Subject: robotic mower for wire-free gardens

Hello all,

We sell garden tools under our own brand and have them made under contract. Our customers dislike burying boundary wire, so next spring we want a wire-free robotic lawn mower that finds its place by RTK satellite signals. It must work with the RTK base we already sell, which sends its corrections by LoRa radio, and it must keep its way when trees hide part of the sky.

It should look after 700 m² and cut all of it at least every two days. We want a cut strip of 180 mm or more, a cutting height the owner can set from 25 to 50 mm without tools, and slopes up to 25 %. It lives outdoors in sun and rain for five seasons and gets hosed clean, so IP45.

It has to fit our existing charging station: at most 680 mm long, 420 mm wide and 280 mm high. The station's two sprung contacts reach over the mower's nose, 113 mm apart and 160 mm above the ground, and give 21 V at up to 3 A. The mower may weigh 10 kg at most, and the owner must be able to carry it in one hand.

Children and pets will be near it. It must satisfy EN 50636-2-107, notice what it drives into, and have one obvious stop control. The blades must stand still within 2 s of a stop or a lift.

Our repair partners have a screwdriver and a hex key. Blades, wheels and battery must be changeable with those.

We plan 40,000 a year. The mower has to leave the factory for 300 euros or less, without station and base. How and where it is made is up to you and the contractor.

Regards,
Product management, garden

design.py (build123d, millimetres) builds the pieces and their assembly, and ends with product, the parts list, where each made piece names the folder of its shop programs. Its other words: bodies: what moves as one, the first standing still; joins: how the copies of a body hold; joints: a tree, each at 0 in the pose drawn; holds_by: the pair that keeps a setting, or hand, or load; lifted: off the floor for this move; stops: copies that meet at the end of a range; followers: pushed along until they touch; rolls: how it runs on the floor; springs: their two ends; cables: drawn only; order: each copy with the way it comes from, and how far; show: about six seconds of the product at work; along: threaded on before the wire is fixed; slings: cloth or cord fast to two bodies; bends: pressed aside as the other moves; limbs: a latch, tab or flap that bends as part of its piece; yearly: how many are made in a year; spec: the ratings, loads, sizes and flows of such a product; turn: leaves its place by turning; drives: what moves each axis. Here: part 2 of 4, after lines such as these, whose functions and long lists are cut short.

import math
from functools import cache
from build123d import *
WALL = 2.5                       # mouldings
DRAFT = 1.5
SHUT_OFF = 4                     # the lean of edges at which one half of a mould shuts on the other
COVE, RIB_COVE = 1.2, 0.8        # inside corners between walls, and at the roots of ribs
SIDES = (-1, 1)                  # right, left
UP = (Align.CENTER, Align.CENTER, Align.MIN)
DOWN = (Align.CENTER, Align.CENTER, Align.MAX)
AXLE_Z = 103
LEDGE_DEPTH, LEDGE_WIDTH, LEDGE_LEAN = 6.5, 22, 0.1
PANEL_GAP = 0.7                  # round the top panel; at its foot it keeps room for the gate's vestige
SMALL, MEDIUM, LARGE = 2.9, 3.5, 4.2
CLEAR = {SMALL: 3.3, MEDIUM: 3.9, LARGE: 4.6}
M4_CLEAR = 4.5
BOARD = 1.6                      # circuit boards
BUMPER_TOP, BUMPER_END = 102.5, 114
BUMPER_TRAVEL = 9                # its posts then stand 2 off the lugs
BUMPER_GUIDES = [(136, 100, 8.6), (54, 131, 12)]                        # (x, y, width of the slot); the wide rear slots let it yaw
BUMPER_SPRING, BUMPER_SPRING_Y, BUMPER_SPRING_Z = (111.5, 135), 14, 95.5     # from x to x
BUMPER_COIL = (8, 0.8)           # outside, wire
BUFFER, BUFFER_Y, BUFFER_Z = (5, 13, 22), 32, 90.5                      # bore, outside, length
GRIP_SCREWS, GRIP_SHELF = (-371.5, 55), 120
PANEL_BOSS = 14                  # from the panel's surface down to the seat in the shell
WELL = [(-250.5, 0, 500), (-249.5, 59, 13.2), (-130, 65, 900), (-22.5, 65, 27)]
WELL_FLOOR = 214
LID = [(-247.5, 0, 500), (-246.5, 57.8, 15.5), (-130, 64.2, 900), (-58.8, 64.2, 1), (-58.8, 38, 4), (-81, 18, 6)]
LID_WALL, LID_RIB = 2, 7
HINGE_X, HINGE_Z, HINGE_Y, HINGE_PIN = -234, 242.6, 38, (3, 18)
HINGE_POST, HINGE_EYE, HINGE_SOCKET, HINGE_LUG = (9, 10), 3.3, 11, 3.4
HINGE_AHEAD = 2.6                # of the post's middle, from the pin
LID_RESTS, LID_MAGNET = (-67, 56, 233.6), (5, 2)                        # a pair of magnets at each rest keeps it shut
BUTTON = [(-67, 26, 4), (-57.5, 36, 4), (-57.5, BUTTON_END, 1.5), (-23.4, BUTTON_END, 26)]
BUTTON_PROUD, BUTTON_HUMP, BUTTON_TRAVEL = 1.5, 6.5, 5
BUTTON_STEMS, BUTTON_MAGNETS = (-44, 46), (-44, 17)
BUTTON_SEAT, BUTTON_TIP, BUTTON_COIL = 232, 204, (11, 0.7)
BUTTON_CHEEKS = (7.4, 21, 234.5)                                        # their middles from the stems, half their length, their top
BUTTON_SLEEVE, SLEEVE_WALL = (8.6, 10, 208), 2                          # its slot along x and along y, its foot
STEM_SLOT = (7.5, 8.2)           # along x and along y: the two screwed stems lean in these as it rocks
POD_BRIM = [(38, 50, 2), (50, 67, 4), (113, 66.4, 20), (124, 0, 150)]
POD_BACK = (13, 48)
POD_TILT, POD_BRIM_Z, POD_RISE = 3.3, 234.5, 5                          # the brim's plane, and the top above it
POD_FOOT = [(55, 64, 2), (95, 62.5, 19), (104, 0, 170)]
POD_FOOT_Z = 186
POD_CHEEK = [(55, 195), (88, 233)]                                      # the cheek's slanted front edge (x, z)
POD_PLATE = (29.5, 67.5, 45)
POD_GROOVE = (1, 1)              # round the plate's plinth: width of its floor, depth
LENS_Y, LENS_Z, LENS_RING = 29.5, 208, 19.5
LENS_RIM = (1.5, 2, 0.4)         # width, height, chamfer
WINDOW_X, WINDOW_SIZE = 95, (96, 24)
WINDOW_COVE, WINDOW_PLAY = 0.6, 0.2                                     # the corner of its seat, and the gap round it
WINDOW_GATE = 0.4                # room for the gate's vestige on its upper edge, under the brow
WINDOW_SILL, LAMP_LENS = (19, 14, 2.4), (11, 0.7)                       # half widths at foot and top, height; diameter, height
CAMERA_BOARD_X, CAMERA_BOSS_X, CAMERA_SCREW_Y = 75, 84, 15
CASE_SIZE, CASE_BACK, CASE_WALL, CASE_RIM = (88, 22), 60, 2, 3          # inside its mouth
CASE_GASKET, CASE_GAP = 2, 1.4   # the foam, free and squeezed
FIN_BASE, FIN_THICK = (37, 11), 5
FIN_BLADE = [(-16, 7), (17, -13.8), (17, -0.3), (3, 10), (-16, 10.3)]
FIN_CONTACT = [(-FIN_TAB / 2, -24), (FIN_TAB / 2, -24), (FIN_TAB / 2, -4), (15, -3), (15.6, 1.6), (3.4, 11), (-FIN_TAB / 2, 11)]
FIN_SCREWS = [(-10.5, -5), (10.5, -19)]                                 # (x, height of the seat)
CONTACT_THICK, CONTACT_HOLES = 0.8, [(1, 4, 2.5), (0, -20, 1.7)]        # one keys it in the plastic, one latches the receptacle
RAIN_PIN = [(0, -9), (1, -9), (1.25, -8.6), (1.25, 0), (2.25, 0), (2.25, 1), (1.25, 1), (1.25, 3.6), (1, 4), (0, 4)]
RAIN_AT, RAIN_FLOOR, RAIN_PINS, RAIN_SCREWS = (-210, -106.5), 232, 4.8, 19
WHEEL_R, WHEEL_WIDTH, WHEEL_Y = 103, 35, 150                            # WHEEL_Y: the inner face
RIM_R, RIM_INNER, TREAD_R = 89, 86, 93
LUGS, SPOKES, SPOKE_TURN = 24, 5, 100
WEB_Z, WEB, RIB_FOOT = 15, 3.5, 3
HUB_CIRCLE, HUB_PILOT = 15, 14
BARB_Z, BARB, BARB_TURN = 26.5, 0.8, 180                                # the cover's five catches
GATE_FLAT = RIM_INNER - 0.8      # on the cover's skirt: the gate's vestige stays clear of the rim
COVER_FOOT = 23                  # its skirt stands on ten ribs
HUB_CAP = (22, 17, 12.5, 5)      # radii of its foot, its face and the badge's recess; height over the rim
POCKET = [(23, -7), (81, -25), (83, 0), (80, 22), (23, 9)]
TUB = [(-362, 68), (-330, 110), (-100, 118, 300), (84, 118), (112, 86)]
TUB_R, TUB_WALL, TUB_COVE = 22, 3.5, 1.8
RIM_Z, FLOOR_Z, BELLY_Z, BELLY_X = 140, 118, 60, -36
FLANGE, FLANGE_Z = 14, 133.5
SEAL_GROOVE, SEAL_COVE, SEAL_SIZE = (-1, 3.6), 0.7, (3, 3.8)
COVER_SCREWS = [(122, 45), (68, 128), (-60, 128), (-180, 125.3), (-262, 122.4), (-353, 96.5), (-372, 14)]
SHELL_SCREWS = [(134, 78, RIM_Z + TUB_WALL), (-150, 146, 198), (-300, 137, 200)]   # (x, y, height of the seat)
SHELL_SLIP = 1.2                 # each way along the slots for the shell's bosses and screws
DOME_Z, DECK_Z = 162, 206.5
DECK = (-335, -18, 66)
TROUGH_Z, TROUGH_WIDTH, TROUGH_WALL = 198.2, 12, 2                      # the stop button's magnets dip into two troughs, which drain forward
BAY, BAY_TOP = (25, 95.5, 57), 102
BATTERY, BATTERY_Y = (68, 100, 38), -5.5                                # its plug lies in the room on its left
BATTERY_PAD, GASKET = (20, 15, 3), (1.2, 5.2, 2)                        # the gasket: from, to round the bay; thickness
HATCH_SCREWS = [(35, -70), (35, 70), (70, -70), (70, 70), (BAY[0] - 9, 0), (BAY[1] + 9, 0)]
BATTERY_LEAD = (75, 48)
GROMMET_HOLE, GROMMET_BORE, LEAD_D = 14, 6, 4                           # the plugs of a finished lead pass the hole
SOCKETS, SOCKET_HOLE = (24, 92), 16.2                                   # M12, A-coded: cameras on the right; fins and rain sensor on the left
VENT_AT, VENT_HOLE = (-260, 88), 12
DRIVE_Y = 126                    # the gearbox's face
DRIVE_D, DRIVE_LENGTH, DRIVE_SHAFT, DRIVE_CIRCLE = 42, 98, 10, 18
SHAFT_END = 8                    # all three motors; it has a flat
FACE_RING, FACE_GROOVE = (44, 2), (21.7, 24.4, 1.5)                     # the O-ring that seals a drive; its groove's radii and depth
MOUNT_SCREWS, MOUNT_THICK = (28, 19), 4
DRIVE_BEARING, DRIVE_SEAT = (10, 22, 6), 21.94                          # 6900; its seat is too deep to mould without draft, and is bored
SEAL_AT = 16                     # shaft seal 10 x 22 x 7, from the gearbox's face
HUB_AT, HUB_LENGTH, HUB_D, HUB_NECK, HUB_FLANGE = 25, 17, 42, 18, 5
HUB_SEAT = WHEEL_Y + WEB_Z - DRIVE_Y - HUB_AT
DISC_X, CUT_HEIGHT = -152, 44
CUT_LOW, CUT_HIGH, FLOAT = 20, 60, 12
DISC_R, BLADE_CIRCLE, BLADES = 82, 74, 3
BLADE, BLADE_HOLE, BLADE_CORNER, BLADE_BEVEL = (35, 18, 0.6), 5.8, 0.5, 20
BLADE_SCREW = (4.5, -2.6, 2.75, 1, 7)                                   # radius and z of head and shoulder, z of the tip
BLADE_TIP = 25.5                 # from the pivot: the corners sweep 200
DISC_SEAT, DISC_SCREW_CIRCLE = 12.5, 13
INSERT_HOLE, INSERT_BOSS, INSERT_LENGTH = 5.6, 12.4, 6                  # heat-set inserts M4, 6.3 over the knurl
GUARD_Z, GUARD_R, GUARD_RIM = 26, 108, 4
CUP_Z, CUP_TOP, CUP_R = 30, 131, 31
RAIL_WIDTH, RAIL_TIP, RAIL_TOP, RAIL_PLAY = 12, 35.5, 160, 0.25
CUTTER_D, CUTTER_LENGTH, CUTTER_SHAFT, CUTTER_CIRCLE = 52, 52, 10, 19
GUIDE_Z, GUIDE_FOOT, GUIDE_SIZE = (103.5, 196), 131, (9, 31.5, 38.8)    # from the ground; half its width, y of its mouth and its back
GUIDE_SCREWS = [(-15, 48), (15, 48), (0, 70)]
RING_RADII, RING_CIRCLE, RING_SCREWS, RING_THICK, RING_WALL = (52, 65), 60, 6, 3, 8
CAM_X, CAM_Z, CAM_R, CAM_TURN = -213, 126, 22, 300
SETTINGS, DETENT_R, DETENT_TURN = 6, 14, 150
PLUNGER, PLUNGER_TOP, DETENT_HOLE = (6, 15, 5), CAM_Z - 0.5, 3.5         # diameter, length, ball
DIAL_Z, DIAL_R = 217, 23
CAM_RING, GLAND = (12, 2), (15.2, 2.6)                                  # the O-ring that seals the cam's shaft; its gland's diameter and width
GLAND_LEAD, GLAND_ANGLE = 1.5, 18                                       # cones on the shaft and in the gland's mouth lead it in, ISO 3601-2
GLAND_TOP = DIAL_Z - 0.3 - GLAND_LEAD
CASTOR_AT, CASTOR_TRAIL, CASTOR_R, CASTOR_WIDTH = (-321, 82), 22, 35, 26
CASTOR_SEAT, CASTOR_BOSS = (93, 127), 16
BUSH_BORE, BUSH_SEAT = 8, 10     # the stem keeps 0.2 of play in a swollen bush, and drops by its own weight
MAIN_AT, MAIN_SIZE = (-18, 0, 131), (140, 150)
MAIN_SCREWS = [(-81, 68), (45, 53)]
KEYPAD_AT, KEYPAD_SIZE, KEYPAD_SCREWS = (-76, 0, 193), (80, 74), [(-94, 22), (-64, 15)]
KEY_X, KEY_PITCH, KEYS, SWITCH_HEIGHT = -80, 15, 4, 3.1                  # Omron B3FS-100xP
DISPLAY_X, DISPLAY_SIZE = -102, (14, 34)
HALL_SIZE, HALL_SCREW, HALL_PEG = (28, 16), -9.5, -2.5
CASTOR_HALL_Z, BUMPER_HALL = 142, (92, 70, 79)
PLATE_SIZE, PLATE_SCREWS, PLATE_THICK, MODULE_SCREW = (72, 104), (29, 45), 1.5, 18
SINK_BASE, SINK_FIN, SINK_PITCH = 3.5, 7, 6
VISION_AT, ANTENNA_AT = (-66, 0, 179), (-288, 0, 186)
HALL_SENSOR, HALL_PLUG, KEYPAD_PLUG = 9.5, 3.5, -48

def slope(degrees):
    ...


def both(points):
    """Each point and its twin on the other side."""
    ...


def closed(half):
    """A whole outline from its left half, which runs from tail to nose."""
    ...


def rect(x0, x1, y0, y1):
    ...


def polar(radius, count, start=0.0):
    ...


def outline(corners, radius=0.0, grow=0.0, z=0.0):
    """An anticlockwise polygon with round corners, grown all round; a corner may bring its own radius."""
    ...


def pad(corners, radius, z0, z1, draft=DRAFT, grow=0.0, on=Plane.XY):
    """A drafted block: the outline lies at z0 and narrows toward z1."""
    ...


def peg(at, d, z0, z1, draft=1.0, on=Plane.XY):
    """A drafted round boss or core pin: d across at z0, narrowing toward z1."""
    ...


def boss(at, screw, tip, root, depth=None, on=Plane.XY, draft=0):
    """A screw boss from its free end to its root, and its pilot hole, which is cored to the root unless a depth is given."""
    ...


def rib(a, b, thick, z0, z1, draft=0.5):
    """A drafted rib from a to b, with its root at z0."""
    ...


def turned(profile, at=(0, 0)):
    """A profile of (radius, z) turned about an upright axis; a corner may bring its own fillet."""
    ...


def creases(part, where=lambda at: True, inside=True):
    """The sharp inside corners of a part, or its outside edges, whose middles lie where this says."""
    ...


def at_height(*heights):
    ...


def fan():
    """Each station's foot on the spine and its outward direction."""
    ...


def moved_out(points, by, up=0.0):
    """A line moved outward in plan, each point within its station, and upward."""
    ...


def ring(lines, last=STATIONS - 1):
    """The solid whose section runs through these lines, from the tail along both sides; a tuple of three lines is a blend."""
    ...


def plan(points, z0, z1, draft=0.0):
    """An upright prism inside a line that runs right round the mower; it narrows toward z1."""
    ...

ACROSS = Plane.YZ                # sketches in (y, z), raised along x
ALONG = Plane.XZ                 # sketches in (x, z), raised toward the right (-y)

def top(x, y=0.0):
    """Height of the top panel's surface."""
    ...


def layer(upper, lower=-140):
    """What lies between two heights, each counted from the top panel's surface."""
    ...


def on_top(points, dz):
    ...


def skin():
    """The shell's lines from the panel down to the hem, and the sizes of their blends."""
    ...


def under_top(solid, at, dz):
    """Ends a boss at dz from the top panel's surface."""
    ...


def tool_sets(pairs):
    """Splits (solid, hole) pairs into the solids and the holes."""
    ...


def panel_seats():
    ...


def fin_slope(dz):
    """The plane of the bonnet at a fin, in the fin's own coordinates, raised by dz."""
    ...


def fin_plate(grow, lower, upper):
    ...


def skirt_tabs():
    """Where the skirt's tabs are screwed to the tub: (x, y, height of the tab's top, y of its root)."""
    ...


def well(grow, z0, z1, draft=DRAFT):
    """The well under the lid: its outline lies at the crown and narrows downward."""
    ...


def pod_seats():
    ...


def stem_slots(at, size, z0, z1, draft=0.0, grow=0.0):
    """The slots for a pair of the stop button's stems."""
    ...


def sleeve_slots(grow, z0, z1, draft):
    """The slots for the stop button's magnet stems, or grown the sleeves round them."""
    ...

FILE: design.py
@cache
def make_top_panel():
    line, floor, (w, h) = skin()[0][0], WELL_FLOOR + WALL, HINGE_POST
    (apart, half, high), foot = BUTTON_CHEEKS, BUTTON_SLEEVE[2]
    cheeks = [BUTTON_MAGNETS[0] + s * apart for s in SIDES]
    sockets = [rect(x - w / 2, x + w / 2, y - h / 2, y + h / 2) for x, y in both([hinge_post_at()])]
    opening = [(CASE_BACK - 24, 15), (CASE_BACK - 2, 15), (CASE_BACK - 2, 53), (98, 53)]       # for the camera case and its lead
    proud = [top(p.X, p.Y) - p.Z for p in line]
    crest = [p - way * (0.75 * (h + 1) + 0.3) for p, h, (_, way) in zip(line, proud, fan())]
    edge = [on_top(moved_out(line, LEDGE_LEAN - PANEL_GAP), -LEDGE_DEPTH - 2), moved_out(line, -PANEL_GAP), on_top([p - way * 0.6 for p, (_, way) in zip(crest, fan())], 1)]
    bosses, pilots = tool_sets([boss(p, MEDIUM, p[2], p[2] + PANEL_BOSS + 3, PANEL_BOSS - 2.7) for p in panel_seats()])
    with BuildPart() as inside:
        add(well(WALL, 255, WELL_FLOOR))
        add(layer(-1.2), mode=Mode.INTERSECT)
    with BuildPart() as panel:
        add(layer(0, -LEDGE_DEPTH + 0.05))
        add([ring([*edge, on_top(moved_out(line, 14), 1), on_top(moved_out(line, 14), -LEDGE_DEPTH - 2)]),
             layer(-WALL, -12) & plan(moved_out(line, -4.2), 165, 255, 0.6)], mode=Mode.SUBTRACT)
        add(max(panel.solids(), key=lambda s: -s.bounding_box().size.Y), mode=Mode.REPLACE)
        add(inside.part)
        fillet(creases(panel.part), COVE)
        add([*[under_top(b, p, -1.2) for b, p in zip(bosses, panel_seats())], *[under_top(peg(p, 12.5, p[2] - WALL, p[2] + 8, -1), p, -1.2) for p in pod_seats()]])
        fillet(creases(panel.part), RIB_COVE)
        add([*pilots, well(0, 255, floor), pad(closed(opening), 5, 230, 180, 0.5, 0.4), *[peg(p, 7.8, p[2], p[2] + 10, -1) for p in pod_seats()],
             *[peg(p, CLEAR[MEDIUM], p[2] - 4, p[2] + 1, 0) for p in pod_seats()]], mode=Mode.SUBTRACT)
        # the well's floor
        add([*[turned([(0, floor - 1), (7.4, floor - 1), (7.3, floor + 2), (5.9, floor + 2.4), (5.8, floor + 6), (0, floor + 6)], p) for p in both([BUTTON_STEMS])],
             *[peg(p, 8.4, p[2] - 0.02, floor - 1, -0.6) for p in both([LID_RESTS])],
             *[pad(socket, 0.3, floor - 1, floor + HINGE_SOCKET, 0.6, 2.3) for socket in sockets],
             *[rib((x, -half), (x, half), WALL, floor - 1, high) for x in cheeks], rib(*[(x, 0) for x in cheeks], 2, floor - 1, high - 1),
             *sleeve_slots(SLEEVE_WALL, foot, floor - 1, -1),
             *[rib((CAM_X + 1.09 * x, 1.09 * y), (CAM_X + 1.26 * x, 1.26 * y), 1.2, floor - 0.5, floor + 0.6) for x, y in polar(DIAL_R, SETTINGS)]])    # the dial's ticks
        fillet(creases(panel.part, lambda at: at_height(floor, WELL_FLOOR)(at) and (at.X > KEY_X or abs(at.Y) > HINGE_Y - h) or abs(at.Y) < 2 and cheeks[0] < at.X < cheeks[1]), RIB_COVE)
        add([rib((WELL[0][0] + 0.3, y + dy), (x, y + dy), 1.9, floor - 1, floor + HINGE_SOCKET - 0.5, 0.6) for x, y in both([hinge_post_at()]) for dy in (-6.15, 6.15)])
        add([peg((CAM_X, 0), 2 * DIAL_R + 2, floor + 1, WELL_FLOOR - 1), pad(rect(DISPLAY_X - 13, KEY_X + 11, -36, 36), 6, floor + 1, WELL_FLOOR - 1, 10), *rail_hoods(WALL + 1.5),
             *stem_slots(BUTTON_STEMS, STEM_SLOT, floor + 7, WELL_FLOOR - 1), *sleeve_slots(0, foot, floor + 1, -0.7),
             *[peg(p, 10.6, WELL_FLOOR - 1, floor) for p in both([BUTTON_STEMS])], *[pad(socket, 0, floor, floor + HINGE_SOCKET + 1, -0.6, 0.1) for socket in sockets],
             *[hole for p in both([LID_RESTS]) for hole in (peg(p, LID_MAGNET[0] + 0.1, p[2] - LID_MAGNET[1] - 0.2, p[2], 0), peg(p, 4.8, p[2] - 4, WELL_FLOOR - 1, -0.6))],
             *[peg(p, CLEAR[SMALL], floor + 1, WELL_FLOOR - 1, 0) for p in both([hinge_post_at()])]], mode=Mode.SUBTRACT)
    return panel.part


def hinge_post_at():
    return HINGE_X + HINGE_AHEAD, HINGE_Y


@cache
def make_hinge_post():
    """Carries the lid's pin."""
    high, (w, h) = HINGE_Z - WELL_FLOOR - WALL, HINGE_POST
    eye = (-HINGE_AHEAD, high)
    with BuildPart() as post:
        for s in SIDES:
            add([pad([(-w / 2, 0), (w / 2, 0), (w / 2, high - 4), (-1.2, high + 2.4), (-w / 2, high)], 0, 0, s * h / 2, 0.6, on=ALONG), peg(eye, 2 * HINGE_EYE, 0, s * h / 2, 0.6, ALONG)])
        add([peg(eye, HINGE_PIN[0] - 0.04, -h, h, 0, ALONG), peg((0, 0), 2.3, -1, 9.5, 0),
             *[pad(rect(2 - w / 2, w / 2 - 2, 11.5, high - 4.5), 1, s * h / 2, s * 1.2, on=ALONG) for s in SIDES]], mode=Mode.SUBTRACT)
    return post.part


@cache
def make_lid():
    rows = [y for _, y in both([(0, HINGE_Y + s * (HINGE_PIN[1] - HINGE_LUG) / 2) for s in SIDES])]
    with BuildPart() as ribs:                            # they take a knock on the open lid to its lugs
        add([rib((HINGE_X + 6, y), (LID_RESTS[0] - 25, y), 1.6, 253, 228, 0.6) for y in rows])
        add(layer(-1.2, -LID_WALL - LID_RIB), mode=Mode.INTERSECT)
    with BuildPart() as lugs:                            # a pair at each post
        with BuildSketch(Plane.XZ) as side:
            Polygon((HINGE_X - 11.5, 252), (HINGE_X - 11.1, HINGE_Z), (HINGE_X - 4, HINGE_Z - 4), (HINGE_X + 4, HINGE_Z - 4), (HINGE_X + 15, 252), align=None)
            fillet(side.vertices().sort_by(Axis.Y)[:2], 3)
            with Locations((HINGE_X, HINGE_Z)):
                Circle(HINGE_PIN[0] / 2 + 0.15, mode=Mode.SUBTRACT)
        extrude(amount=60, both=True)
        add(Compound([rib((HINGE_X - 20, y), (HINGE_X + 20, y), HINGE_LUG + 0.2, 253, 236, 0.7) for y in rows]), mode=Mode.INTERSECT)
        add(layer(-1), mode=Mode.INTERSECT)
    with BuildPart() as lid:
        add(layer(0, -LID_WALL))
        add(pad(closed(LID), 0, 235, 255, 0.5), mode=Mode.INTERSECT)
        add([lugs.part, ribs.part, *[under_top(peg(p, 7.6, p[2], p[2] + 6, -1), p, -1) for p in both([LID_RESTS])]])
        add([peg(p, LID_MAGNET[0] + 0.1, p[2], p[2] + LID_MAGNET[1], 0) for p in both([LID_RESTS])], mode=Mode.SUBTRACT)
    return lid.part


def button_hump(wall):
    """The raised middle of the stop button, or the room inside it."""
    x = -45
    tilt = Plane((x, 0, top(x)), x_dir=(10, 0, top(x + 5) - top(x - 5)), z_dir=(top(x - 5) - top(x + 5), 0, 10))
    rings = [(rect(-21.6, 21, -40, 40), -2 - wall), (rect(-20.4, 17, -24, 24), BUTTON_HUMP - wall)]
    return Solid.make_loft([tilt * outline(corners, 4 + wall, -1.3 * wall, z) for corners, z in rings], ruled=True)


def button_room():
    """The hollow under the stop button, with its corners rounded"""
    skin = pad(closed([(x, y, max(r, 3.5)) for x, y, r in BUTTON]), 0, 220, 250, 0.7, -2)
    flat, hump = (layer(BUTTON_PROUD - 2.2, -12) & skin).solid(), button_hump(2.2)
    flat = flat.fillet(RIB_COVE, creases(flat, lambda at: at.Z > top(at.X, at.Y) - 3, inside=False))
    hump = hump.fillet(RIB_COVE, hump.faces().sort_by(Axis.Z)[-1].edges())
    return flat + (hump & skin)


@cache
def make_stop_button():
    floor, shape = WELL_FLOOR + WALL, closed(BUTTON)
    stems, pilots = tool_sets([boss(p, MEDIUM, floor, 245, 16.5, draft=0.6) for p in both([BUTTON_STEMS])])
    with BuildPart() as below:
        add([*stems, *[peg(p, 9, floor + 6 + BUTTON_TRAVEL, 245, -1) for p in both([BUTTON_STEMS])]])
        add(layer(0.2), mode=Mode.INTERSECT)
        add([peg(p, 8, BUTTON_TIP, BUTTON_SEAT + 1, -0.7) for p in both([BUTTON_MAGNETS])])
        add([peg(p, 12, BUTTON_SEAT, 250, -1) & button_hump(1).fuse(peg(p, 14, 225, 238, 0)) for p in both([BUTTON_MAGNETS])])
    with BuildPart() as button:
        add([layer(BUTTON_PROUD, -6), button_hump(0)])
        add(pad(shape, 0, 226, 250, 0.7, -0.2), mode=Mode.INTERSECT)
        add(button_room(), mode=Mode.SUBTRACT)
        add(below.part)
        fillet(creases(button.part, lambda at: math.dist((at.X, abs(at.Y)), BUTTON_STEMS) < 6 and at.Z > BUTTON_SEAT), RIB_COVE)
        add([*pilots, *[peg(p, 5.18, BUTTON_TIP - 1, BUTTON_TIP + 3) for p in both([BUTTON_MAGNETS])],
             *[peg(p, 4.4, BUTTON_TIP, 240, 0.6) for p in both([BUTTON_MAGNETS])]], mode=Mode.SUBTRACT)
    return button.part


# ================================================================ camera pod
def pod_plane(dz=0.0):
    return Plane((0, 0, POD_BRIM_Z + dz), x_dir=(1, 0, -slope(POD_TILT)), z_dir=(slope(POD_TILT), 0, 1))


def pod_hood(wall):
    """The outside of the pod's cap, or with a wall the room inside it."""
    brim, (back, half) = closed(POD_BRIM), POD_BACK
    crown = closed([(40, 48.5, 2), (49, 59, 4), (101, 58.4, 14), (111, 0, 150)])
    hood = Solid.make_loft([pod_plane() * outline(brim, 0, -wall, -0.45 * wall),
                            pod_plane() * outline(crown, 0, -0.3 * wall, POD_RISE - wall)], ruled=True)
    skirt = Solid.make_loft([pod_plane() * outline(brim, 0, 0.8 - wall, -42).translate((1.2, 0, 0)), pod_plane() * outline(brim, 0, -wall, -0.45 * wall)], ruled=True)
    rings = [(back + 1, 0.4, -22), (back + 1, 0, -7 - 0.4 * wall), (POD_PLATE[0] - 2.5, -0.5, POD_RISE + 0.6 - wall)]
    block = Solid.make_loft([pod_plane() * outline(rect(x, POD_PLATE[1] + 3, -half, half), 10, grow - wall, z) for x, grow, z in rings], ruled=True)
    if not wall:
        hood = hood.cut(pad(rect(back + 1, POD_PLATE[1] + 3, -half, half), 10, POD_RISE - POD_GROOVE[1], POD_RISE + 1, -60, POD_GROOVE[0], pod_plane()))
    return hood.fuse(skirt, block)


def pod_front(gap):
    """What the black face takes up: ahead of the cheeks and under the brim."""
    (x0, z0), (x1, z1) = POD_CHEEK
    wedge = pad([(x0 + gap - 13, z0 - 15), (140, z0 - 15), (140, z1), (x1 + gap, z1)], 0, -80, 80, 0, on=ALONG)
    return wedge.split(pod_plane(-1.8 - gap / 3), Keep.BOTTOM)


@cache
def make_pod_cap():
    x0, x1, half = POD_PLATE
    bosses, pilots = tool_sets([boss(p, MEDIUM, p[2], 235.5, 233 - p[2], draft=0.6) for p in pod_seats()])
    with BuildPart() as cap:
        add(pod_hood(0))
        add([pod_hood(WALL), pod_front(0), layer(0.1), pad(rect(x0, x1, -half, half), 8, POD_RISE - 0.4, POD_RISE + 2, -1, 0.15, pod_plane())], mode=Mode.SUBTRACT)
        add(bosses)
        add(pilots, mode=Mode.SUBTRACT)
    return cap.part


@cache
def make_pod_plate():
    x0, x1, half = POD_PLATE
    with BuildPart() as plate:
        with BuildSketch():
            RectangleRounded(x1 - x0, 2 * half, 8)
        extrude(amount=1)
    return plate.part


def pod_mask(wall):
    brim = closed([(55, 66.2, 2), (112, 65, 19), (123, 0, 150)])
    return Solid.make_loft([outline(closed(POD_FOOT), 0, -wall, POD_FOOT_Z), pod_plane() * outline(brim, 0, -wall, -1)], ruled=True)


def window_outline(z=0.0, short=0.0):
    """The window, with the notch for the sill under the lamp."""
    (w, h), (foot, crest, high) = WINDOW_SIZE, WINDOW_SILL
    low = z - h / 2
    return [(-w / 2, low), (-foot, low, 3), (-crest, low + high, 3), (crest, low + high, 3), (foot, low, 3), (w / 2, low), (w / 2, low + h - short), (-w / 2, low + h - short)]


def pod_recess(grow, x):
    w, h = WINDOW_SIZE
    return pad(rect(-w / 2, w / 2, LENS_Z - h / 2, LENS_Z + h / 2), 6, x, 126, -2, grow, ACROSS)


@cache
def make_pod_face():
    bosses, pilots = tool_sets([boss((s * CAMERA_SCREW_Y, LENS_Z), SMALL, CAMERA_BOSS_X, WINDOW_X - 1, 9.5, ACROSS) for s in SIDES])
    seat = pad(window_outline(LENS_Z), 6, WINDOW_X, 126, -2, WINDOW_PLAY, ACROSS)
    with BuildPart() as face:
        add(pod_mask(0))
        add(pod_mask(WALL), mode=Mode.SUBTRACT)
        add(layer(0.1), mode=Mode.SUBTRACT)
        add(pod_recess(2.2, WINDOW_X - WALL) & pod_mask(1.2))
        fillet(creases(face.part), RIB_COVE)
        add(pod_front(0.3), mode=Mode.INTERSECT)
        add(bosses)
        add([seat.fillet(WINDOW_COVE, seat.edges().group_by(Axis.X)[0]), *pilots, *[peg((s * LENS_Y, LENS_Z), 15, WINDOW_X + 1, WINDOW_X - 4, on=ACROSS) for s in SIDES],
             peg((0, LENS_Z), 9, WINDOW_X + 1, WINDOW_X - 4, on=ACROSS)], mode=Mode.SUBTRACT)
    return face.part


@cache
def make_camera_window():
    with BuildPart() as window:
        add(pad(window_outline(short=WINDOW_GATE), 6, 0, 1.5, 2))
        chamfer(window.edges().group_by(Axis.Z)[0], WINDOW_COVE - WINDOW_PLAY)
        add(peg((0, 0), LAMP_LENS[0], 1.5, 1.5 + LAMP_LENS[1], 30))      # the lamp's lens
        fillet(window.edges().group_by(Axis.Z)[-1], 1)
        with BuildSketch(Plane.XY.offset(1.5)):          # seats of the lens rings
            with Locations((-LENS_Y, 0), (LENS_Y, 0)):
                Circle(LENS_RING / 2 + 0.1)
                Circle(LENS_RING / 2 - 1.7, mode=Mode.SUBTRACT)
        extrude(amount=-0.4, mode=Mode.SUBTRACT)
    return window.part


@cache
def make_lens_ring():
    width, high, edge = LENS_RIM
    with BuildPart() as trim:
        Cylinder(LENS_RING / 2, high, align=UP)
        Cylinder(LENS_RING / 2 - width, high, align=UP, mode=Mode.SUBTRACT)
        chamfer(trim.edges().group_by(Axis.Z)[-1], edge)
    return trim.part


def case_block(grow, x0, x1, draft=1):
    w, h = CASE_SIZE
    return pad(rect(-w / 2, w / 2, LENS_Z - h / 2, LENS_Z + h / 2), 3, x0, x1, draft, grow, ACROSS)


@cache
def make_camera_case():
    """Shuts the cameras in behind the pod's face."""
    mouth, inside = WINDOW_X - WALL - CASE_GAP, CASE_BACK + CASE_WALL
    wells = [(s * CAMERA_SCREW_Y, LENS_Z) for s in SIDES]
    with BuildPart() as case:
        add([case_block(CASE_WALL, mouth, CASE_BACK), case_block(CASE_RIM, mouth, mouth - CASE_WALL), peg((0, LENS_Z), GROMMET_HOLE + 5, inside - TUB_WALL, inside - 1, -2, ACROSS)])
        add(case_block(0, mouth, inside), mode=Mode.SUBTRACT)
        add([peg(p, 11, CAMERA_BOARD_X, inside - 1, -1, ACROSS) for p in wells])
        fillet(creases(case.part, lambda at: abs(at.X - inside) < 0.01), CASE_WALL / 2)
        fillet(creases(case.part, lambda at: at.X > CAMERA_BOARD_X), RIB_COVE)
        add([peg((0, LENS_Z), GROMMET_HOLE, inside - TUB_WALL, inside, 0, ACROSS), *[peg(p, 7.4, CAMERA_BOARD_X - CASE_WALL, CASE_BACK - 1, -1, ACROSS) for p in wells],
             *[peg(p, CLEAR[SMALL], CAMERA_BOARD_X, CAMERA_BOARD_X - CASE_WALL, 0, ACROSS) for p in wells]], mode=Mode.SUBTRACT)
    return case.part


@cache
def make_camera_gasket():
    """Drawn free."""
    w, h = CASE_SIZE
    with BuildPart() as gasket:
        with BuildSketch():
            RectangleRounded(w + 2 * CASE_RIM, h + 2 * CASE_RIM, 3 + CASE_RIM)
            RectangleRounded(w, h, 3, mode=Mode.SUBTRACT)
        extrude(amount=CASE_GASKET)
    return gasket.part


# ================================================================ charging fins and rain sensor
@cache
def make_fin_contact():
    """Drawn in the fin's coordinates; its tail is the tab for the charging lead."""
    with BuildPart() as contact:
        with BuildSketch(Plane.XZ) as profile:
            Polygon(*FIN_CONTACT, align=None)
            fillet(profile.vertices(), 1)
            for x, z, d in CONTACT_HOLES:
                with Locations((x, z)):
                    Circle(d / 2, mode=Mode.SUBTRACT)
        extrude(amount=CONTACT_THICK / 2, both=True)
    return contact.part


@cache
def make_fin():
    with BuildPart() as bosses:
        add([peg((x, 0), 2 * SMALL - 0.1, z, z + 16, -1) for x, z in FIN_SCREWS])
        split(bisect_by=fin_slope(-1), keep=Keep.BOTTOM)
    with BuildPart() as fin:
        add(fin_plate(0, -4.1, 0.3))
        add(pad(FIN_BLADE, 1, -FIN_THICK / 2, FIN_THICK / 2, 0, on=ALONG) & pad(rect(-17, 16.8, -FIN_THICK / 2, FIN_THICK / 2), 1.5, -14, 12, 0.7, -0.05))
        add(bosses.part)
        add([make_fin_contact(), *[peg((x, 0), 2.4, z - 1, z + 9, 0.7) for x, z in FIN_SCREWS]], mode=Mode.SUBTRACT)
    return fin.part


@cache
def make_rain_holder():
    """Its top lies at z = 0, against the rim of the shell's recess."""
    with BuildPart() as holder:
        add(pad(rect(-RAIN_SCREWS - 5, RAIN_SCREWS + 5, -6.5, 6.5), 6, -4, -4 - 2, 2))
        add(pad(rect(-11.5, 11.5, -6.4, 6.4), 6, -4, 0, 2))
        add(pad(rect(-9.7, 9.7, -4.6, 4.6), 4.3, -6.5, -3, 2), mode=Mode.SUBTRACT)
        with Locations((-RAIN_SCREWS, 0), (RAIN_SCREWS, 0)):
            Cylinder(CLEAR[SMALL] / 2, 20, mode=Mode.SUBTRACT)
        with Locations((-RAIN_PINS, 0), (RAIN_PINS, 0)):
            Cylinder(1.25, 20, mode=Mode.SUBTRACT)
    return holder.part


@cache
def make_rain_pin():
    with BuildPart() as pin:
        add(turned(RAIN_PIN))
    return pin.part


# ================================================================ drive wheels
def rim_profile():
    mid = WEB_Z + 1.5
    return [(RIM_R - 0.3, 0), (RIM_R, mid - 2.5), (RIM_R + 1.3, mid - 1), (RIM_R + 1.3, mid + 1), (RIM_R, mid + 2.5), (RIM_R - 0.3, WHEEL_WIDTH)]


def catch_windows():
    """Slots through the web, which end in the ledges for the cover's catches."""
    ledge, inner, outer = BARB_Z + 0.6, RIM_INNER - 1.7, RIM_INNER + BARB + 0.05
    lean, draft = ((ledge + 1) * slope(angle) for angle in (SHUT_OFF, 0.6))
    window = Solid.make_loft([outline(rect(inner, outer, -5, 5), z=ledge), outline(rect(inner - lean, outer + draft, -5 - lean, 5 + lean), z=-1)], ruled=True)
    return [window.rotate(Axis.Z, SPOKE_TURN + BARB_TURN + 360 * k / SPOKES) for k in range(SPOKES)]


@cache
def make_wheel():
    """The core; its rim shows as the raised orange ring between tread and cover."""
    r = RIM_INNER
    with BuildPart() as wheel:
        add(turned([(HUB_PILOT / 2 + 0.1, WEB_Z), (r - 0.3, WEB_Z), (r, 0), *rim_profile(), (RIM_R - 1, WHEEL_WIDTH + 0.7), (r + 0.5, WHEEL_WIDTH + 0.7), (r, WHEEL_WIDTH),
                    (r - 0.25, WEB_Z + WEB, WEB / 2), (HUB_PILOT / 2 + 0.1, WEB_Z + WEB)]))
        add([rib(a, b, 2.4, WEB_Z + 1, RIB_FOOT) for a, b in zip(polar(24, 15), polar(r + 1, 15))])
        add([turned([(at - 1.2, WEB_Z + 1), (at - 1, RIB_FOOT), (at + 1, RIB_FOOT), (at + 1.2, WEB_Z + 1)]) for at in (23.8, 56)])
        fillet(creases(wheel.part, lambda at: RIB_FOOT + 1 < at.Z < WEB_Z + 1), COVE)
        add([rib(a, b, 2, WEB_Z + 1, COVER_FOOT - 0.1) for a, b in zip(*[polar(at, 2 * SPOKES, SPOKE_TURN + 90 / SPOKES) for at in (r - 6, r + 1)])])
        add(catch_windows(), mode=Mode.SUBTRACT)
        with PolarLocations(HUB_CIRCLE, 3, 90):
            Cylinder(M4_CLEAR / 2, 60, mode=Mode.SUBTRACT)
    return wheel.part


@cache
def make_tread():
    mid = WEB_Z + 1.5

    def lug(end):
        faces = [(WHEEL_R, 3.4, 1.3, mid), (WHEEL_R - 0.2, 3, 1, end)]
        return Solid.make_loft([Wire.make_polygon([(TREAD_R - 1.5, -foot, z), (tip, -land, z), (tip, land, z), (TREAD_R - 1.5, foot, z)]) for tip, foot, land, z in faces], ruled=True)

    with BuildPart() as tread:
        add(turned([*rim_profile()[::-1], (TREAD_R - 0.8, 0), (TREAD_R, mid), (TREAD_R - 0.8, WHEEL_WIDTH)]))
        with PolarLocations(0.001, LUGS):
            add(lug(WHEEL_WIDTH - 0.8))
        with PolarLocations(0.001, LUGS, 180 / LUGS):
            add(lug(0.8))
    return tread.part


def cover_dome(wall):
    r, z = RIM_INNER - 0.55 - wall, WHEEL_WIDTH - wall
    low = COVER_FOOT - wall
    skirt = [(r + 0.2, low), (r, z - 1, 1)] if wall else [(r - 0.4, low), (r + 0.1, BARB_Z), (r, z - 1)]
    foot, face, _, high = HUB_CAP
    return turned([(0, low), *skirt, (r - 2, z + 0.4), (foot - 0.4 * wall, z + 1.8), (face + 1 - 0.4 * wall, z + high - 0.4), (face - 1 - 0.4 * wall, z + high), (0, z + high)])


def cover_pockets(wall):
    """The five sunken spokes, each with a deeper lane along one side."""
    z = WHEEL_WIDTH + 3.5
    floor = [(27, -3), (73, -17), (75, 0), (73, 16), (27, 6)]
    lane = [[(28, 0.5), (72, 2), (72, 14.5), (28, 5)], [(30, 2), (70, 5), (70, 13), (30, 4)]]
    pocket = Solid.make_loft([outline(POCKET, 2, wall + 0.5, z), outline(floor, 1.5, 0.6 * wall, z - 8.5 - wall)], ruled=True)
    groove = Solid.make_loft([outline(c, 0.6, wall * 0.8, h) for c, h in zip(lane, (z - 8, z - 11 - wall))], ruled=True)
    if not wall:
        pocket, groove = (room.fillet(r, room.edges().group_by(Axis.Z)[0]) for room, r in ((pocket, RIB_COVE), (groove, 0.5)))
    pocket = pocket.fuse(groove)
    if wall:
        pocket = pocket.fillet(RIB_COVE, creases(pocket))
    return [pocket.rotate(Axis.Z, 360 * k / SPOKES) for k in range(SPOKES)]


def cover_room(wall):
    """The hollow behind the wheel cover, rounded where the spokes meet the dome"""
    r, z = RIM_INNER - 0.55 - wall, WHEEL_WIDTH - wall
    foot, face, _, high = HUB_CAP
    room = turned([(0, 10), (RIM_R + 4, 10), (RIM_R + 4, z + 0.1), (face - 3, z + 2), (0, z + 2)]).cut(*cover_pockets(wall))
    room = room.fillet(wall / 2, creases(room, lambda at: at.Z > z and face < math.hypot(at.X, at.Y) < RIM_R, inside=False))
    rim = turned([(0, COVER_FOOT - wall), (r + 0.2, COVER_FOOT - wall), (r, z - 1, 1), (r - 10, z + 6), (0, z + 6)])
    cap = turned([(0, z), (foot - 1, z), (foot - 1, z + 1.5), (face + 1 - 0.4 * wall, z + high - 0.4), (face - 1 - 0.4 * wall, z + high), (0, z + high)])
    return (room & rim) + cap


@cache
def make_wheel_cover():
    r, tip = RIM_INNER - 1.3, RIM_INNER + BARB - 0.15
    with BuildPart() as cover:
        add(cover_dome(0))
        with PolarLocations(0.001, SPOKES, BARB_TURN):
            add(pad([(r, BARB_Z - 3), (tip, BARB_Z - 0.5), (tip, BARB_Z + 0.5), (r, BARB_Z + 0.5)], 0, -4, 4, 0, on=ALONG))
        add([cover_room(2), *cover_pockets(0)], mode=Mode.SUBTRACT)
        add(pad([(GATE_FLAT - 0.1, COVER_FOOT), (RIM_R, COVER_FOOT), (RIM_R, WHEEL_WIDTH), (GATE_FLAT - 0.1, WHEEL_WIDTH), (GATE_FLAT, BARB_Z)], 0, -12, 12, 0, on=ALONG), mode=Mode.SUBTRACT)
        add(peg((0, 0), 2 * HUB_CAP[2], WHEEL_WIDTH + HUB_CAP[3] - 0.6, WHEEL_WIDTH + HUB_CAP[3] + 1, -30), mode=Mode.SUBTRACT)
    return cover.part


# ================================================================ chassis
def side_plane(side):
    """Sketches in the tub's side wall, about the axle, raised outward."""
    return Plane((0, 0, AXLE_Z), x_dir=(-side, 0, 0), z_dir=(0, side, 0))


def corners(x, y):
    return [(sx * x, sy * y) for sx in SIDES for sy in SIDES]


def about(centre, points):
    return [(centre[0] + x, centre[1] + y) for x, y in points]


def sector(r0, r1, middle, width, z0, z1, at=(0, 0)):
    face = Face(Wire.make_polygon([(r0, 0, z0), (r1, 0, z0), (r1, 0, z1), (r0, 0, z1)]))
    return Solid.revolve(face, width, Axis.Z).rotate(Axis.Z, middle - width / 2).translate((at[0], at[1], 0))


def hall_places():
    """Each Hall board's (x, y, z, turn): two behind the bumper, two over the castor stems."""
    return [(*p, 0) for p in both([BUMPER_HALL])] + [(x + HALL_SENSOR, y, CASTOR_HALL_Z, 180) for x, y in both([CASTOR_AT])]


def hall_spots(offset):
    return [(x + offset * (-1 if turn else 1), y, z) for x, y, z, turn in hall_places()]


def detent_at():
    return about((CAM_X, 0), polar(DETENT_R, 1, DETENT_TURN))[0]


def guide_screws():
    return about((DISC_X, 0), both(GUIDE_SCREWS))


def ring_screws():
    return about((DISC_X, 0), polar(RING_CIRCLE, RING_SCREWS, 30))

def tub_body(wall):
    """The tub's outside, or with a wall the room inside it: a deep belly in front, a raised floor over disc and castors."""
    x0, x1, half = BAY
    body = pad(closed(TUB), TUB_R, RIM_Z + wall, BELLY_Z + wall, DRAFT, -wall)
    body = body.cut(pad(rect(-500, BELLY_X + wall, -200, 200), 0, BELLY_Z - 5, FLOOR_Z + wall), pad(rect(x0, x1, -half, half), 5, BELLY_Z - 1, BAY_TOP + wall, 1, wall))
    body = body.fillet(TUB_COVE + wall, creases(body))
    # The bay's mouth stays square, for the hatch's gasket.
    edges = creases(body, lambda at: at.Z < FLANGE_Z and (wall or not (x0 - 1 < at.X < x1 + 1 and abs(at.Y) < half + 1)), inside=False)
    return body.fillet(max(TUB_WALL - wall, TUB_COVE), edges)


def seal_band(inner, outer, z0, z1, draft):
    return pad(closed(TUB), TUB_R, z0, z1, draft, outer).cut(pad(closed(TUB), TUB_R, z0, z1, -draft, inner))


@cache
def make_tub():
    floor, belly, ceiling, lip = FLOOR_Z + TUB_WALL, BELLY_Z + TUB_WALL, BAY_TOP + TUB_WALL, FLANGE_Z + TUB_WALL
    guide_z, castors, cam = BUMPER_TOP + 0.2, both([CASTOR_AT]), (CAM_X, 0)
    detent, pocket, (low, high), seat = detent_at(), PLUNGER_TOP - PLUNGER[1], CASTOR_SEAT, BUSH_SEAT / 2
    (front, rear), guides, (half, _, back) = BUMPER_GUIDES, both(BUMPER_GUIDES), GUIDE_SIZE

    def stand(p):
        """The height at which a boss is rooted."""
        return (floor if p[0] < 0 else ceiling if abs(p[1]) < BAY[2] else belly) - 1

    with BuildPart() as tub:
        add([tub_body(0), *[peg(p, 9, guide_z, lip - 1, -1) for p in guides],                  # the bumper's guides and their gussets
             *[rib((96, y), (x + 7.5, y), 3.2, lip - 1, guide_z + 0.1, 0.6) for x, y, _ in both([front])],
             *[rib((x, y - 8), (x, y + 8), 3.2, lip - 1, guide_z + 0.1, 0.6) for x, y, _ in both([front])],
             *[rib((x, math.copysign(115, y)), (x, y + math.copysign(8, y)), 3.2, lip - 1, guide_z + 0.1, 0.6) for x, y, _ in both([rear])]])
        fillet(creases(tub.part, lambda at: guide_z + 5 < at.Z < FLANGE_Z - 5), TUB_COVE)
        add([pad(closed(TUB), TUB_R, FLANGE_Z, lip, grow=FLANGE), pad(closed(TUB), TUB_R, lip - 1, RIM_Z, grow=SEAL_GROOVE[1] + 2),
             *[pad(rect(104, x + 10, y - 10, y + 10), 8, FLANGE_Z, lip) for x, y, _ in both([front])],
             *[pad(rect(x - 10, x + 10, *sorted((math.copysign(110, y), y + math.copysign(10, y)))), 8, FLANGE_Z, lip) for x, y, _ in both([rear])]])
        fillet(creases(tub.part, at_height(FLANGE_Z)), COVE)
        fillet(creases(tub.part, at_height(lip)), RIB_COVE)
        add([rib((x, y), (TUB[0][0] + 2, y), 3, lip - 1, GRIP_SHELF + 3.8, 0.6) for x, y in both([GRIP_SCREWS])])        # gussets at the grip's screws
        for s in SIDES:                                  # seats of the wheel drives
            add([peg((0, 0), 51, DRIVE_Y, 116, -1, side_plane(s)), *[peg(p, 2 * MEDIUM, DRIVE_Y, 116, -1, side_plane(s)) for p in corners(*MOUNT_SCREWS)]])
        fillet(creases(tub.part, lambda at: abs(at.X) < -BELLY_X and abs(at.Y) > 110 and at.Z < FLANGE_Z - 3), COVE)
        for s in SIDES:                                  # seats and pegs of the bumper's springs and buffers
            for spot, seat_d, peg_d in (((s * BUMPER_SPRING_Y, BUMPER_SPRING_Z), BUMPER_COIL[0], 4.8), ((s * BUFFER_Y, BUFFER_Z), BUFFER[1], BUFFER[0] + 0.6)):
                add([peg(spot, seat_d + 0.4, BUMPER_SPRING[0], 109.5, -2, ACROSS), peg(spot, peg_d, 110, BUMPER_SPRING[1] - BUMPER_TRAVEL - 2, 1, ACROSS)])
        groove = seal_band(*SEAL_GROOVE, lip, RIM_Z + 1, -1)
        add([tub_body(TUB_WALL), groove.fillet(SEAL_COVE, creases(groove, at_height(lip), inside=False))], mode=Mode.SUBTRACT)
        add([*[rib((x, -half), (x, half), 2.4, floor - 1, floor + 8) for x, half in ((-288, 109.5), (-255, 110.5), (-100, 115))], *[rib((-288, y), (-45, y), 2.4, floor - 1, floor + 8) for y in (-84, -56, 56, 84)],
             *[rib((x, -92), (x, 92), 2.4, FLOOR_Z + 1, FLOOR_Z - 9) for x in (-270, -245, -80, -58)], *[rib((-270, y), (BELLY_X + 1, y), 2.4, FLOOR_Z + 1, FLOOR_Z - 9) for y in (-88, -70, 70, 88)],
             *[rib((BELLY_X + 0.5, y), (BAY[0] - 1, y), 2.4, belly - 1, belly + 15) for y in (-48, -16, 16, 48)]])
        fillet(creases(tub.part, lambda at: at_height(floor, FLOOR_Z, belly)(at) and abs(at.Y) < 110 and at.X < BAY[0]), RIB_COVE)
        add([*[peg(p, 2 * MEDIUM, RIM_Z - 13, lip - 1, -0.5) for p in both(COVER_SCREWS)], *[peg(p, 2 * MEDIUM, RIM_Z, lip - 1.5, -0.5) for p in both(COVER_SCREWS)],
             *[peg(p, 2 * LARGE, GRIP_SHELF + 3.09, lip - 1, -0.5) for p in both([GRIP_SCREWS])],
             *[peg(p, 8, GUIDE_FOOT, floor - 1, -0.5) for p in guide_screws()],
             *[peg(p, 2 * MEDIUM, GUIDE_FOOT - 1, floor - 1, -0.5) for p in ring_screws()],
             *[peg(p, 2 * MEDIUM, BELLY_Z + 14, belly - 1, -0.5) for p in HATCH_SCREWS],
             *[peg(p, 2 * MEDIUM, p[2] + z, FLOOR_Z + 1.5, -0.5) for p in both(skirt_tabs()) for z in (0, 14)],
             *[peg(p, 7, MAIN_AT[2], stand(p), -0.5 - 0.5 * (p[0] > 0)) for p in both(MAIN_SCREWS)],
             *[peg(p, 2 * SMALL, p[2], stand(p), -0.5) for p in hall_spots(HALL_SCREW)], *[peg(p, 4, p[2], stand(p), -0.5) for p in hall_spots(HALL_PEG)],
             *[peg(p, 2, p[2] - 1, p[2] + 2.5, 0) for p in hall_spots(HALL_PEG)],
             *[peg(p, CASTOR_BOSS, z, FLOOR_Z + 1.5, -0.5) for p in castors for z in CASTOR_SEAT],
             peg(cam, 15, CAM_Z, floor - 1, -1), peg(cam, 9.2, CAM_Z - 1, CAM_Z + 7, 0), sector(19.6, 23, 180, (360 - CAM_TURN) / 2, floor - 1, CAM_Z - 0.6, cam),
             peg(detent, 10.4, CAM_Z - 1.2, floor - 1, -1), peg(detent, 10.4, pocket - WALL, floor - 1.5, -1)])
        fillet(creases(tub.part, lambda at: at_height(FLOOR_Z, floor)(at) and math.dist((at.X, abs(at.Y)), CASTOR_AT) < CASTOR_BOSS / 2 + 1), COVE)
        add([rib((x + 0.3 * dx, y + 0.3 * dy), (x + dx, y + dy), 2, FLOOR_Z + 1, CASTOR_SEAT[0] + 8) for x, y in castors for dx, dy in polar(20, 4, 45)])
        add([peg((DISC_X, 0), 2 * CUP_R + 4, floor + 1, FLOOR_Z - 1), pad(rect(DISC_X - half, DISC_X + half, -back, back), 1, floor + 1, FLOOR_Z - 1, 0.5, 0.05),     # its notches place the guides
             *[peg(p, 2.8, GUIDE_FOOT + 1, GUIDE_FOOT - 10.8, 0) for p in guide_screws()], *[peg(p, 2.8, FLOOR_Z - 1, FLOOR_Z + 9.5, 0) for p in ring_screws()],
             *[peg((0, 0), DRIVE_D + 0.5, 111, DRIVE_Y + 1, -0.5, side_plane(s)) for s in SIDES],
             *[peg(p, 2.8, DRIVE_Y + 1, DRIVE_Y - 9.8, 0, side_plane(s)) for s in SIDES for p in corners(*MOUNT_SCREWS)],
             *[peg(p, 2.8, RIM_Z + 1, RIM_Z - 14, 0) for p in both(COVER_SCREWS)], *[peg(p, 3.4, GRIP_SHELF, RIM_Z, 0) for p in both([GRIP_SCREWS])],
             *[peg(p, 2.8, guide_z - 1, guide_z + 13, 0) for p in guides], *[peg(p, 4.6, guide_z + 11, lip + 1, -1) for p in guides],
             *[peg(p, 2.8, BELLY_Z - 1, BELLY_Z + 11.5, 0) for p in HATCH_SCREWS], *[peg(p, 2.8, p[2] - 1, p[2] + 11.5, 0) for p in both(skirt_tabs())],
             *[peg(p, 2.3, MAIN_AT[2] + 1, MAIN_AT[2] - 10, 0) for p in both(MAIN_SCREWS)], *[peg(p, 4.6, BAY_TOP - 1, MAIN_AT[2] - 12, 1) for p in both(MAIN_SCREWS[1:])],
             *[peg(p, 2.3, p[2] + 1, p[2] - 15, 0) for p in hall_spots(HALL_SCREW)],
             *[turned([(0, low), (seat, low), (seat, low + 9.5), (4.5, low + 10), (4.5, high - 10), (seat, high - 9.5), (seat, high), (0, high)], p) for p in castors],
             peg(cam, 9.6, FLOOR_Z - 1, CAM_Z - 3.5), peg(cam, 5, CAM_Z + 8, CAM_Z), peg(detent, PLUNGER[0] + 0.1, pocket, CAM_Z, -0.5),
             peg(BATTERY_LEAD, GROMMET_HOLE, BAY_TOP - 1, ceiling + 1, 0)], mode=Mode.SUBTRACT)
    return tub.part


@cache
def make_seal():
    """Drawn at its free height; the cover squeezes it by a fifth."""
    middle = sum(SEAL_GROOVE) / 2
    with BuildPart() as seal:
        add(seal_band(middle - SEAL_SIZE[0] / 2, middle + SEAL_SIZE[0] / 2, 0, SEAL_SIZE[1], 1))
    return seal.part


def cover_body(wall):
    x0, x1, half = DECK
    body = pad(closed(TUB), TUB_R, RIM_Z - wall, DOME_Z - wall, 5, -4.5 - 0.9 * wall).fuse(pad(rect(x0, x1, -half, half), 20, DOME_Z - 8, DECK_Z - wall, 2, 1.5 - wall))
    body = body.fillet(TUB_COVE + wall, creases(body))
    return body.fillet(TUB_COVE + TUB_WALL - wall, creases(body, lambda at: at.Z > RIM_Z + 1, inside=False))


def shell_slot(at, width, z0, z1, draft=0.0):
    """A slot at one of the shell's screws. All point at the middle of the towers: the shell stays centred, however much it and the cover shrink."""
    middle = sum(x for x, _, _ in SHELL_SCREWS[1:]) / 2
    along = Plane((at[0], at[1], 0), x_dir=(at[0] - middle, at[1], 0), z_dir=(0, 0, 1))
    return pad(rect(-width / 2 - SHELL_SLIP, width / 2 + SHELL_SLIP, -width / 2, width / 2), width / 2 - 0.2, z0, z1, draft, on=along)


def troughs(wall):
    """The troughs under the stop button's magnets, or with a wall their outside."""
    half = TROUGH_WIDTH / 2
    return [pad(rect(x - half, DECK[1] + 12, y - half, y + half), 5, TROUGH_Z - wall, DECK_Z + 1, -1, wall) for x, y in both([BUTTON_MAGNETS])]


def rail_hoods(wall):
    """The room for the motor cup's rails over the deck, or with a wall its outside."""
    half, high = RAIL_WIDTH / 2, RAIL_TOP + CUT_HIGH + FLOAT + 0.8
    return [pad(rect(DISC_X - half, DISC_X + half, *sorted((s * (CUP_R - WALL), s * RAIL_TIP))), 0.5, high + wall, DECK_Z - TUB_WALL - 1 + wall, -1, 1 + wall) for s in SIDES]


def key_spots():
    return [(KEY_X, KEY_PITCH * (k - (KEYS - 1) / 2)) for k in range(KEYS)]


def plate_screws():
    return [(x, y, at[2] + thick) for at, thick in ((VISION_AT, SINK_BASE), (ANTENNA_AT, PLATE_THICK)) for x, y in about(at, corners(*PLATE_SCREWS))]


@cache
def make_cover():
    roof, brim, cam = DECK_Z - TUB_WALL, RIM_Z + TUB_WALL, (CAM_X, 0)
    towers, cup, (w, h) = both(SHELL_SCREWS[1:]), 2 * LARGE + 0.4, DISPLAY_SIZE
    hung = [*plate_screws(), *[(x, y, KEYPAD_AT[2] + BOARD) for x, y in both(KEYPAD_SCREWS)]]
    bosses, pilots = tool_sets([boss(p, SMALL, p[2], roof + 1, roof + 0.3 - p[2]) for p in hung])
    with BuildPart() as cover:
        add([pad(closed(TUB), TUB_R, RIM_Z, brim, grow=FLANGE), cover_body(0)])
        fillet(creases(cover.part), TUB_COVE)
        add([*[peg(p, 23, RIM_Z + 1, p[2], 2) for p in towers],
             *[pad(rect(x - 13, x + 13, *sorted((y - math.copysign(36, y), y + math.copysign(13, y)))), 12, RIM_Z, brim) for x, y, _ in towers],
             *[pad(rect(112, x + 7, y - 7, y + 7), 6, RIM_Z, brim) for x, y, _ in both(SHELL_SCREWS[:1])]])
        fillet(creases(cover.part, at_height(brim)), COVE)
        add([cover_body(TUB_WALL), *[peg(p, 18, RIM_Z - 1, p[2] - TUB_WALL, 2) for p in towers]], mode=Mode.SUBTRACT)
        fillet(creases(cover.part, at_height(*[p[2] - TUB_WALL for p in towers])), COVE)
        add([*bosses, *rail_hoods(WALL), *[trough & cover_body(TUB_WALL / 2) for trough in troughs(TROUGH_WALL)], peg(cam, 18, roof + 1, roof - 7), peg(cam, 19.6, roof + 1, DIAL_Z - 0.3),
             *[shell_slot(p, cup + 4.4, p[2] - 1, p[2] + 2.5, 3) for p in towers]])        # cups that find the shell's bosses
        add([*pilots, *troughs(0), *rail_hoods(0), peg(cam, 12.6, roof - 8, DIAL_Z, 0),
             peg(cam, GLAND[0], GLAND_TOP, GLAND_TOP - GLAND[1], 0), peg(cam, GLAND[0], GLAND_TOP, DIAL_Z, -GLAND_ANGLE),
             *[shell_slot(p, cup, p[2] + z, p[2] + z + high, draft) for p in towers for z, high, draft in ((0, 1, 0), (1, 2, -28))],
             *[peg(p, CLEAR[MEDIUM], RIM_Z - 1, brim + 1, 0) for p in both(COVER_SCREWS)], *[shell_slot(p, CLEAR[LARGE], p[2] - 4, p[2] + 1) for p in both(SHELL_SCREWS)],
             *[peg(p, SOCKET_HOLE, DOME_Z - 4, DOME_Z + 1, 0) for p in both([SOCKETS])], peg(VENT_AT, VENT_HOLE, DOME_Z - 4, DOME_Z + 1, 0),
             *[peg(p, 10.4, roof - 1, DECK_Z + 1, 0) for p in key_spots()],
             pad(rect(DISPLAY_X - w / 2, DISPLAY_X + w / 2, -h / 2, h / 2), 3, roof - 1, DECK_Z + 1, 0)], mode=Mode.SUBTRACT)
    return cover.part


def bay_frame(inner, outer, z0, z1):
    x0, x1, half = BAY
    return pad(rect(x0, x1, -half, half), 5, z0, z1, 0, outer).cut(pad(rect(x0, x1, -half, half), 5, z0, z1, 0, inner))


@cache
def make_hatch():
    x0, x1, half = BAY
    fence = BATTERY_Y + BATTERY[1] / 2 + 1.4
    with BuildPart() as hatch:
        add(pad(rect(x0 - 14, x1 + 14, -half - 19, half + 19), 8, BELLY_Z, BELLY_Z - TUB_WALL, 2))
        add(bay_frame(0.6, 5.8, BELLY_Z - 1.4, BELLY_Z), mode=Mode.SUBTRACT)
        add([rib((x0 + 1, BATTERY_Y + y), (x1 - 1, BATTERY_Y + y), 1.8, BELLY_Z - 1, BELLY_Z + 2) for y in (-42, -14, 14, 42)])
        add(rib((x0 + 3, fence), (x1 - 3, fence), 2, BELLY_Z - 1, BELLY_Z + 7))             # keeps the pack off its plug
        with Locations(*[(x, y, BELLY_Z) for x, y in HATCH_SCREWS]):
            Hole(CLEAR[MEDIUM] / 2)
    return hatch.part


@cache
def make_hatch_gasket():
    with BuildPart() as gasket:
        add(bay_frame(*GASKET[:2], 0, GASKET[2]))
    return gasket.part


@cache
def make_battery_pad():
    with BuildPart() as foam:
        with BuildSketch():
            RectangleRounded(*BATTERY_PAD[:2], 3)
        extrude(amount=BATTERY_PAD[2])
    return foam.part


# ================================================================ wheel drives (z runs outward from the gearbox's face)
@cache
def make_drive_mount():
    _, outer, width = DRIVE_BEARING
    seat = DRIVE_SEAT / 2
    with BuildPart() as mount:
        add(pad(rect(-34, 34, -28, 28), 8, 0, MOUNT_THICK, 2))
        add(peg((0, 0), outer + 6.4, 1, SEAL_AT + 7))
        add([rib(a, b, 2.4, 1, 12) for a, b in zip(polar(outer / 2 + 1.5, 4), polar(26, 4))])
        add(turned([(0, 0), (seat + 0.4, 0), (seat, 0.5), (seat, 2 + 2 * width), (9.3, 2 + 2 * width), (9.3, SEAL_AT), (outer / 2, SEAL_AT),
                    (outer / 2, SEAL_AT + 6.5), (outer / 2 + 0.4, SEAL_AT + 7), (0, SEAL_AT + 7)]), mode=Mode.SUBTRACT)
        with BuildSketch():                              # groove of the O-ring
            Circle(FACE_GROOVE[1])
            Circle(FACE_GROOVE[0], mode=Mode.SUBTRACT)
        extrude(amount=FACE_GROOVE[2], mode=Mode.SUBTRACT)
        with PolarLocations(DRIVE_CIRCLE, 4, 45):
            Cylinder(M4_CLEAR / 2, 2 * MOUNT_THICK, mode=Mode.SUBTRACT)
        with Locations(*corners(*MOUNT_SCREWS)):
            Cylinder(CLEAR[MEDIUM] / 2, 2 * MOUNT_THICK, mode=Mode.SUBTRACT)
    return mount.part


def flatted(d, z0, z1, play=0.0, draft=0.0):
    """A round shaft end or bore with a flat 1 deep on its +x side."""
    return peg((0, 0), d + play, z0, z1, draft).split(Plane((d / 2 - 1 + play / 2, 0, z0), z_dir=(1, 0, slope(draft))), Keep.BOTTOM)


@cache
def make_wheel_hub():
    with BuildPart() as hub:
        Cylinder(HUB_NECK / 2, HUB_SEAT, align=UP)
        with Locations((0, 0, HUB_SEAT)):
            Cylinder(HUB_D / 2, HUB_FLANGE, align=DOWN)
        Cylinder(HUB_PILOT / 2, HUB_LENGTH, align=UP)
        add(flatted(SHAFT_END, 0, HUB_LENGTH, 0.06), mode=Mode.SUBTRACT)
        with PolarLocations(HUB_CIRCLE, 3, 90):
            Cylinder(2, HUB_LENGTH, align=UP, mode=Mode.SUBTRACT)       # M4
    return hub.part


# ================================================================ cutting unit
@cache
def make_blade():
    length, width, thick = BLADE
    bevel = thick / slope(BLADE_BEVEL)
    with BuildPart() as blade:
        with BuildSketch(Plane.YZ.offset(BLADE_TIP)):
            Polygon((-width / 2, 0), (width / 2, 0), (width / 2 - bevel, thick), (bevel - width / 2, thick), align=None)
        extrude(amount=-length)
        with BuildSketch(), Locations((BLADE_TIP - length / 2, 0)):
            RectangleRounded(length, width, BLADE_CORNER)
        extrude(amount=thick, mode=Mode.INTERSECT)
        Hole(BLADE_HOLE / 2)
    return blade.part


@cache
def make_blade_screw():
    """The blade lies on its head, at z = 0, and swings on the shoulder."""
    head, foot, shoulder, z, tip = BLADE_SCREW
    with BuildPart() as screw:
        add(turned([(0, foot), (head - 0.7, foot), (head, foot + 0.7), (head, 0), (shoulder, 0), (shoulder, z), (1.55, z), (1.55, z + 1), (2, z + 1), (2, tip - 0.5), (1.6, tip), (0, tip)]))
        with BuildSketch(Plane.XY.offset(foot)):
            RegularPolygon(1.5, 6, major_radius=False)
        extrude(amount=1.8, mode=Mode.SUBTRACT)
    return screw.part


def disc_profile():
    """The disc's underside, from its middle out."""
    return [(HUB_PILOT / 2 + 0.1, DISC_SEAT - WALL), (28, DISC_SEAT - WALL), (52, 2), (DISC_R, 2)]


@cache
def make_disc():
    with BuildPart() as disc:
        add(turned([*disc_profile(), (DISC_R - 0.2, 8.5), (DISC_R - 2, 8.5), (DISC_R - 2.3, 2 + WALL), (52.4, 2 + WALL), (28.4, DISC_SEAT), (HUB_PILOT / 2 + 0.1, DISC_SEAT)]))
        add([peg(p, INSERT_BOSS, 1, 9.5) for p in polar(BLADE_CIRCLE, BLADES)])
        add([rib(a, b, 1.6, 3, 8) for a, b in zip(polar(50, BLADES), polar(BLADE_CIRCLE - 3.5, BLADES))])
        with PolarLocations(BLADE_CIRCLE, BLADES):
            Cylinder(INSERT_HOLE / 2, INSERT_LENGTH + 2, align=UP, mode=Mode.SUBTRACT)
        with PolarLocations(DISC_SCREW_CIRCLE, 3, 90):
            Cylinder(M4_CLEAR / 2, 20, align=UP, mode=Mode.SUBTRACT)
    return disc.part


def disc_hub_body():
    z = DISC_SEAT
    return turned([(0, z - WALL), (HUB_PILOT / 2 - 0.1, z - WALL), (HUB_PILOT / 2, z), (18.2, z), (18.2, z + 1.8), (18, z + 6), (8.6, z + 6), (7.6, z + 7), (7.4, GUARD_Z - 2), (0, GUARD_Z - 2)])


@cache
def make_disc_hub():
    with BuildPart() as hub:
        add(disc_hub_body())
        add(flatted(SHAFT_END, 0, GUARD_Z, 0.06), mode=Mode.SUBTRACT)
        with PolarLocations(DISC_SCREW_CIRCLE, 3, 90):
            Cylinder(2, GUARD_Z, align=UP, mode=Mode.SUBTRACT)          # M4
    return hub.part


MOTOR_SCREWS, GUARD_SCREWS = polar(CUTTER_CIRCLE, 2), polar(CUTTER_CIRCLE, 2, 60) + polar(CUTTER_CIRCLE, 2, 120)     # the motor's six holes


def guard_profile():
    """The guard's underside, from its middle out."""
    return [(10, GUARD_Z), (48, GUARD_Z), (76, 14), (GUARD_R - 5, 14), (GUARD_R - WALL - 0.3, 11.5), (GUARD_R - WALL, GUARD_RIM + 1)]
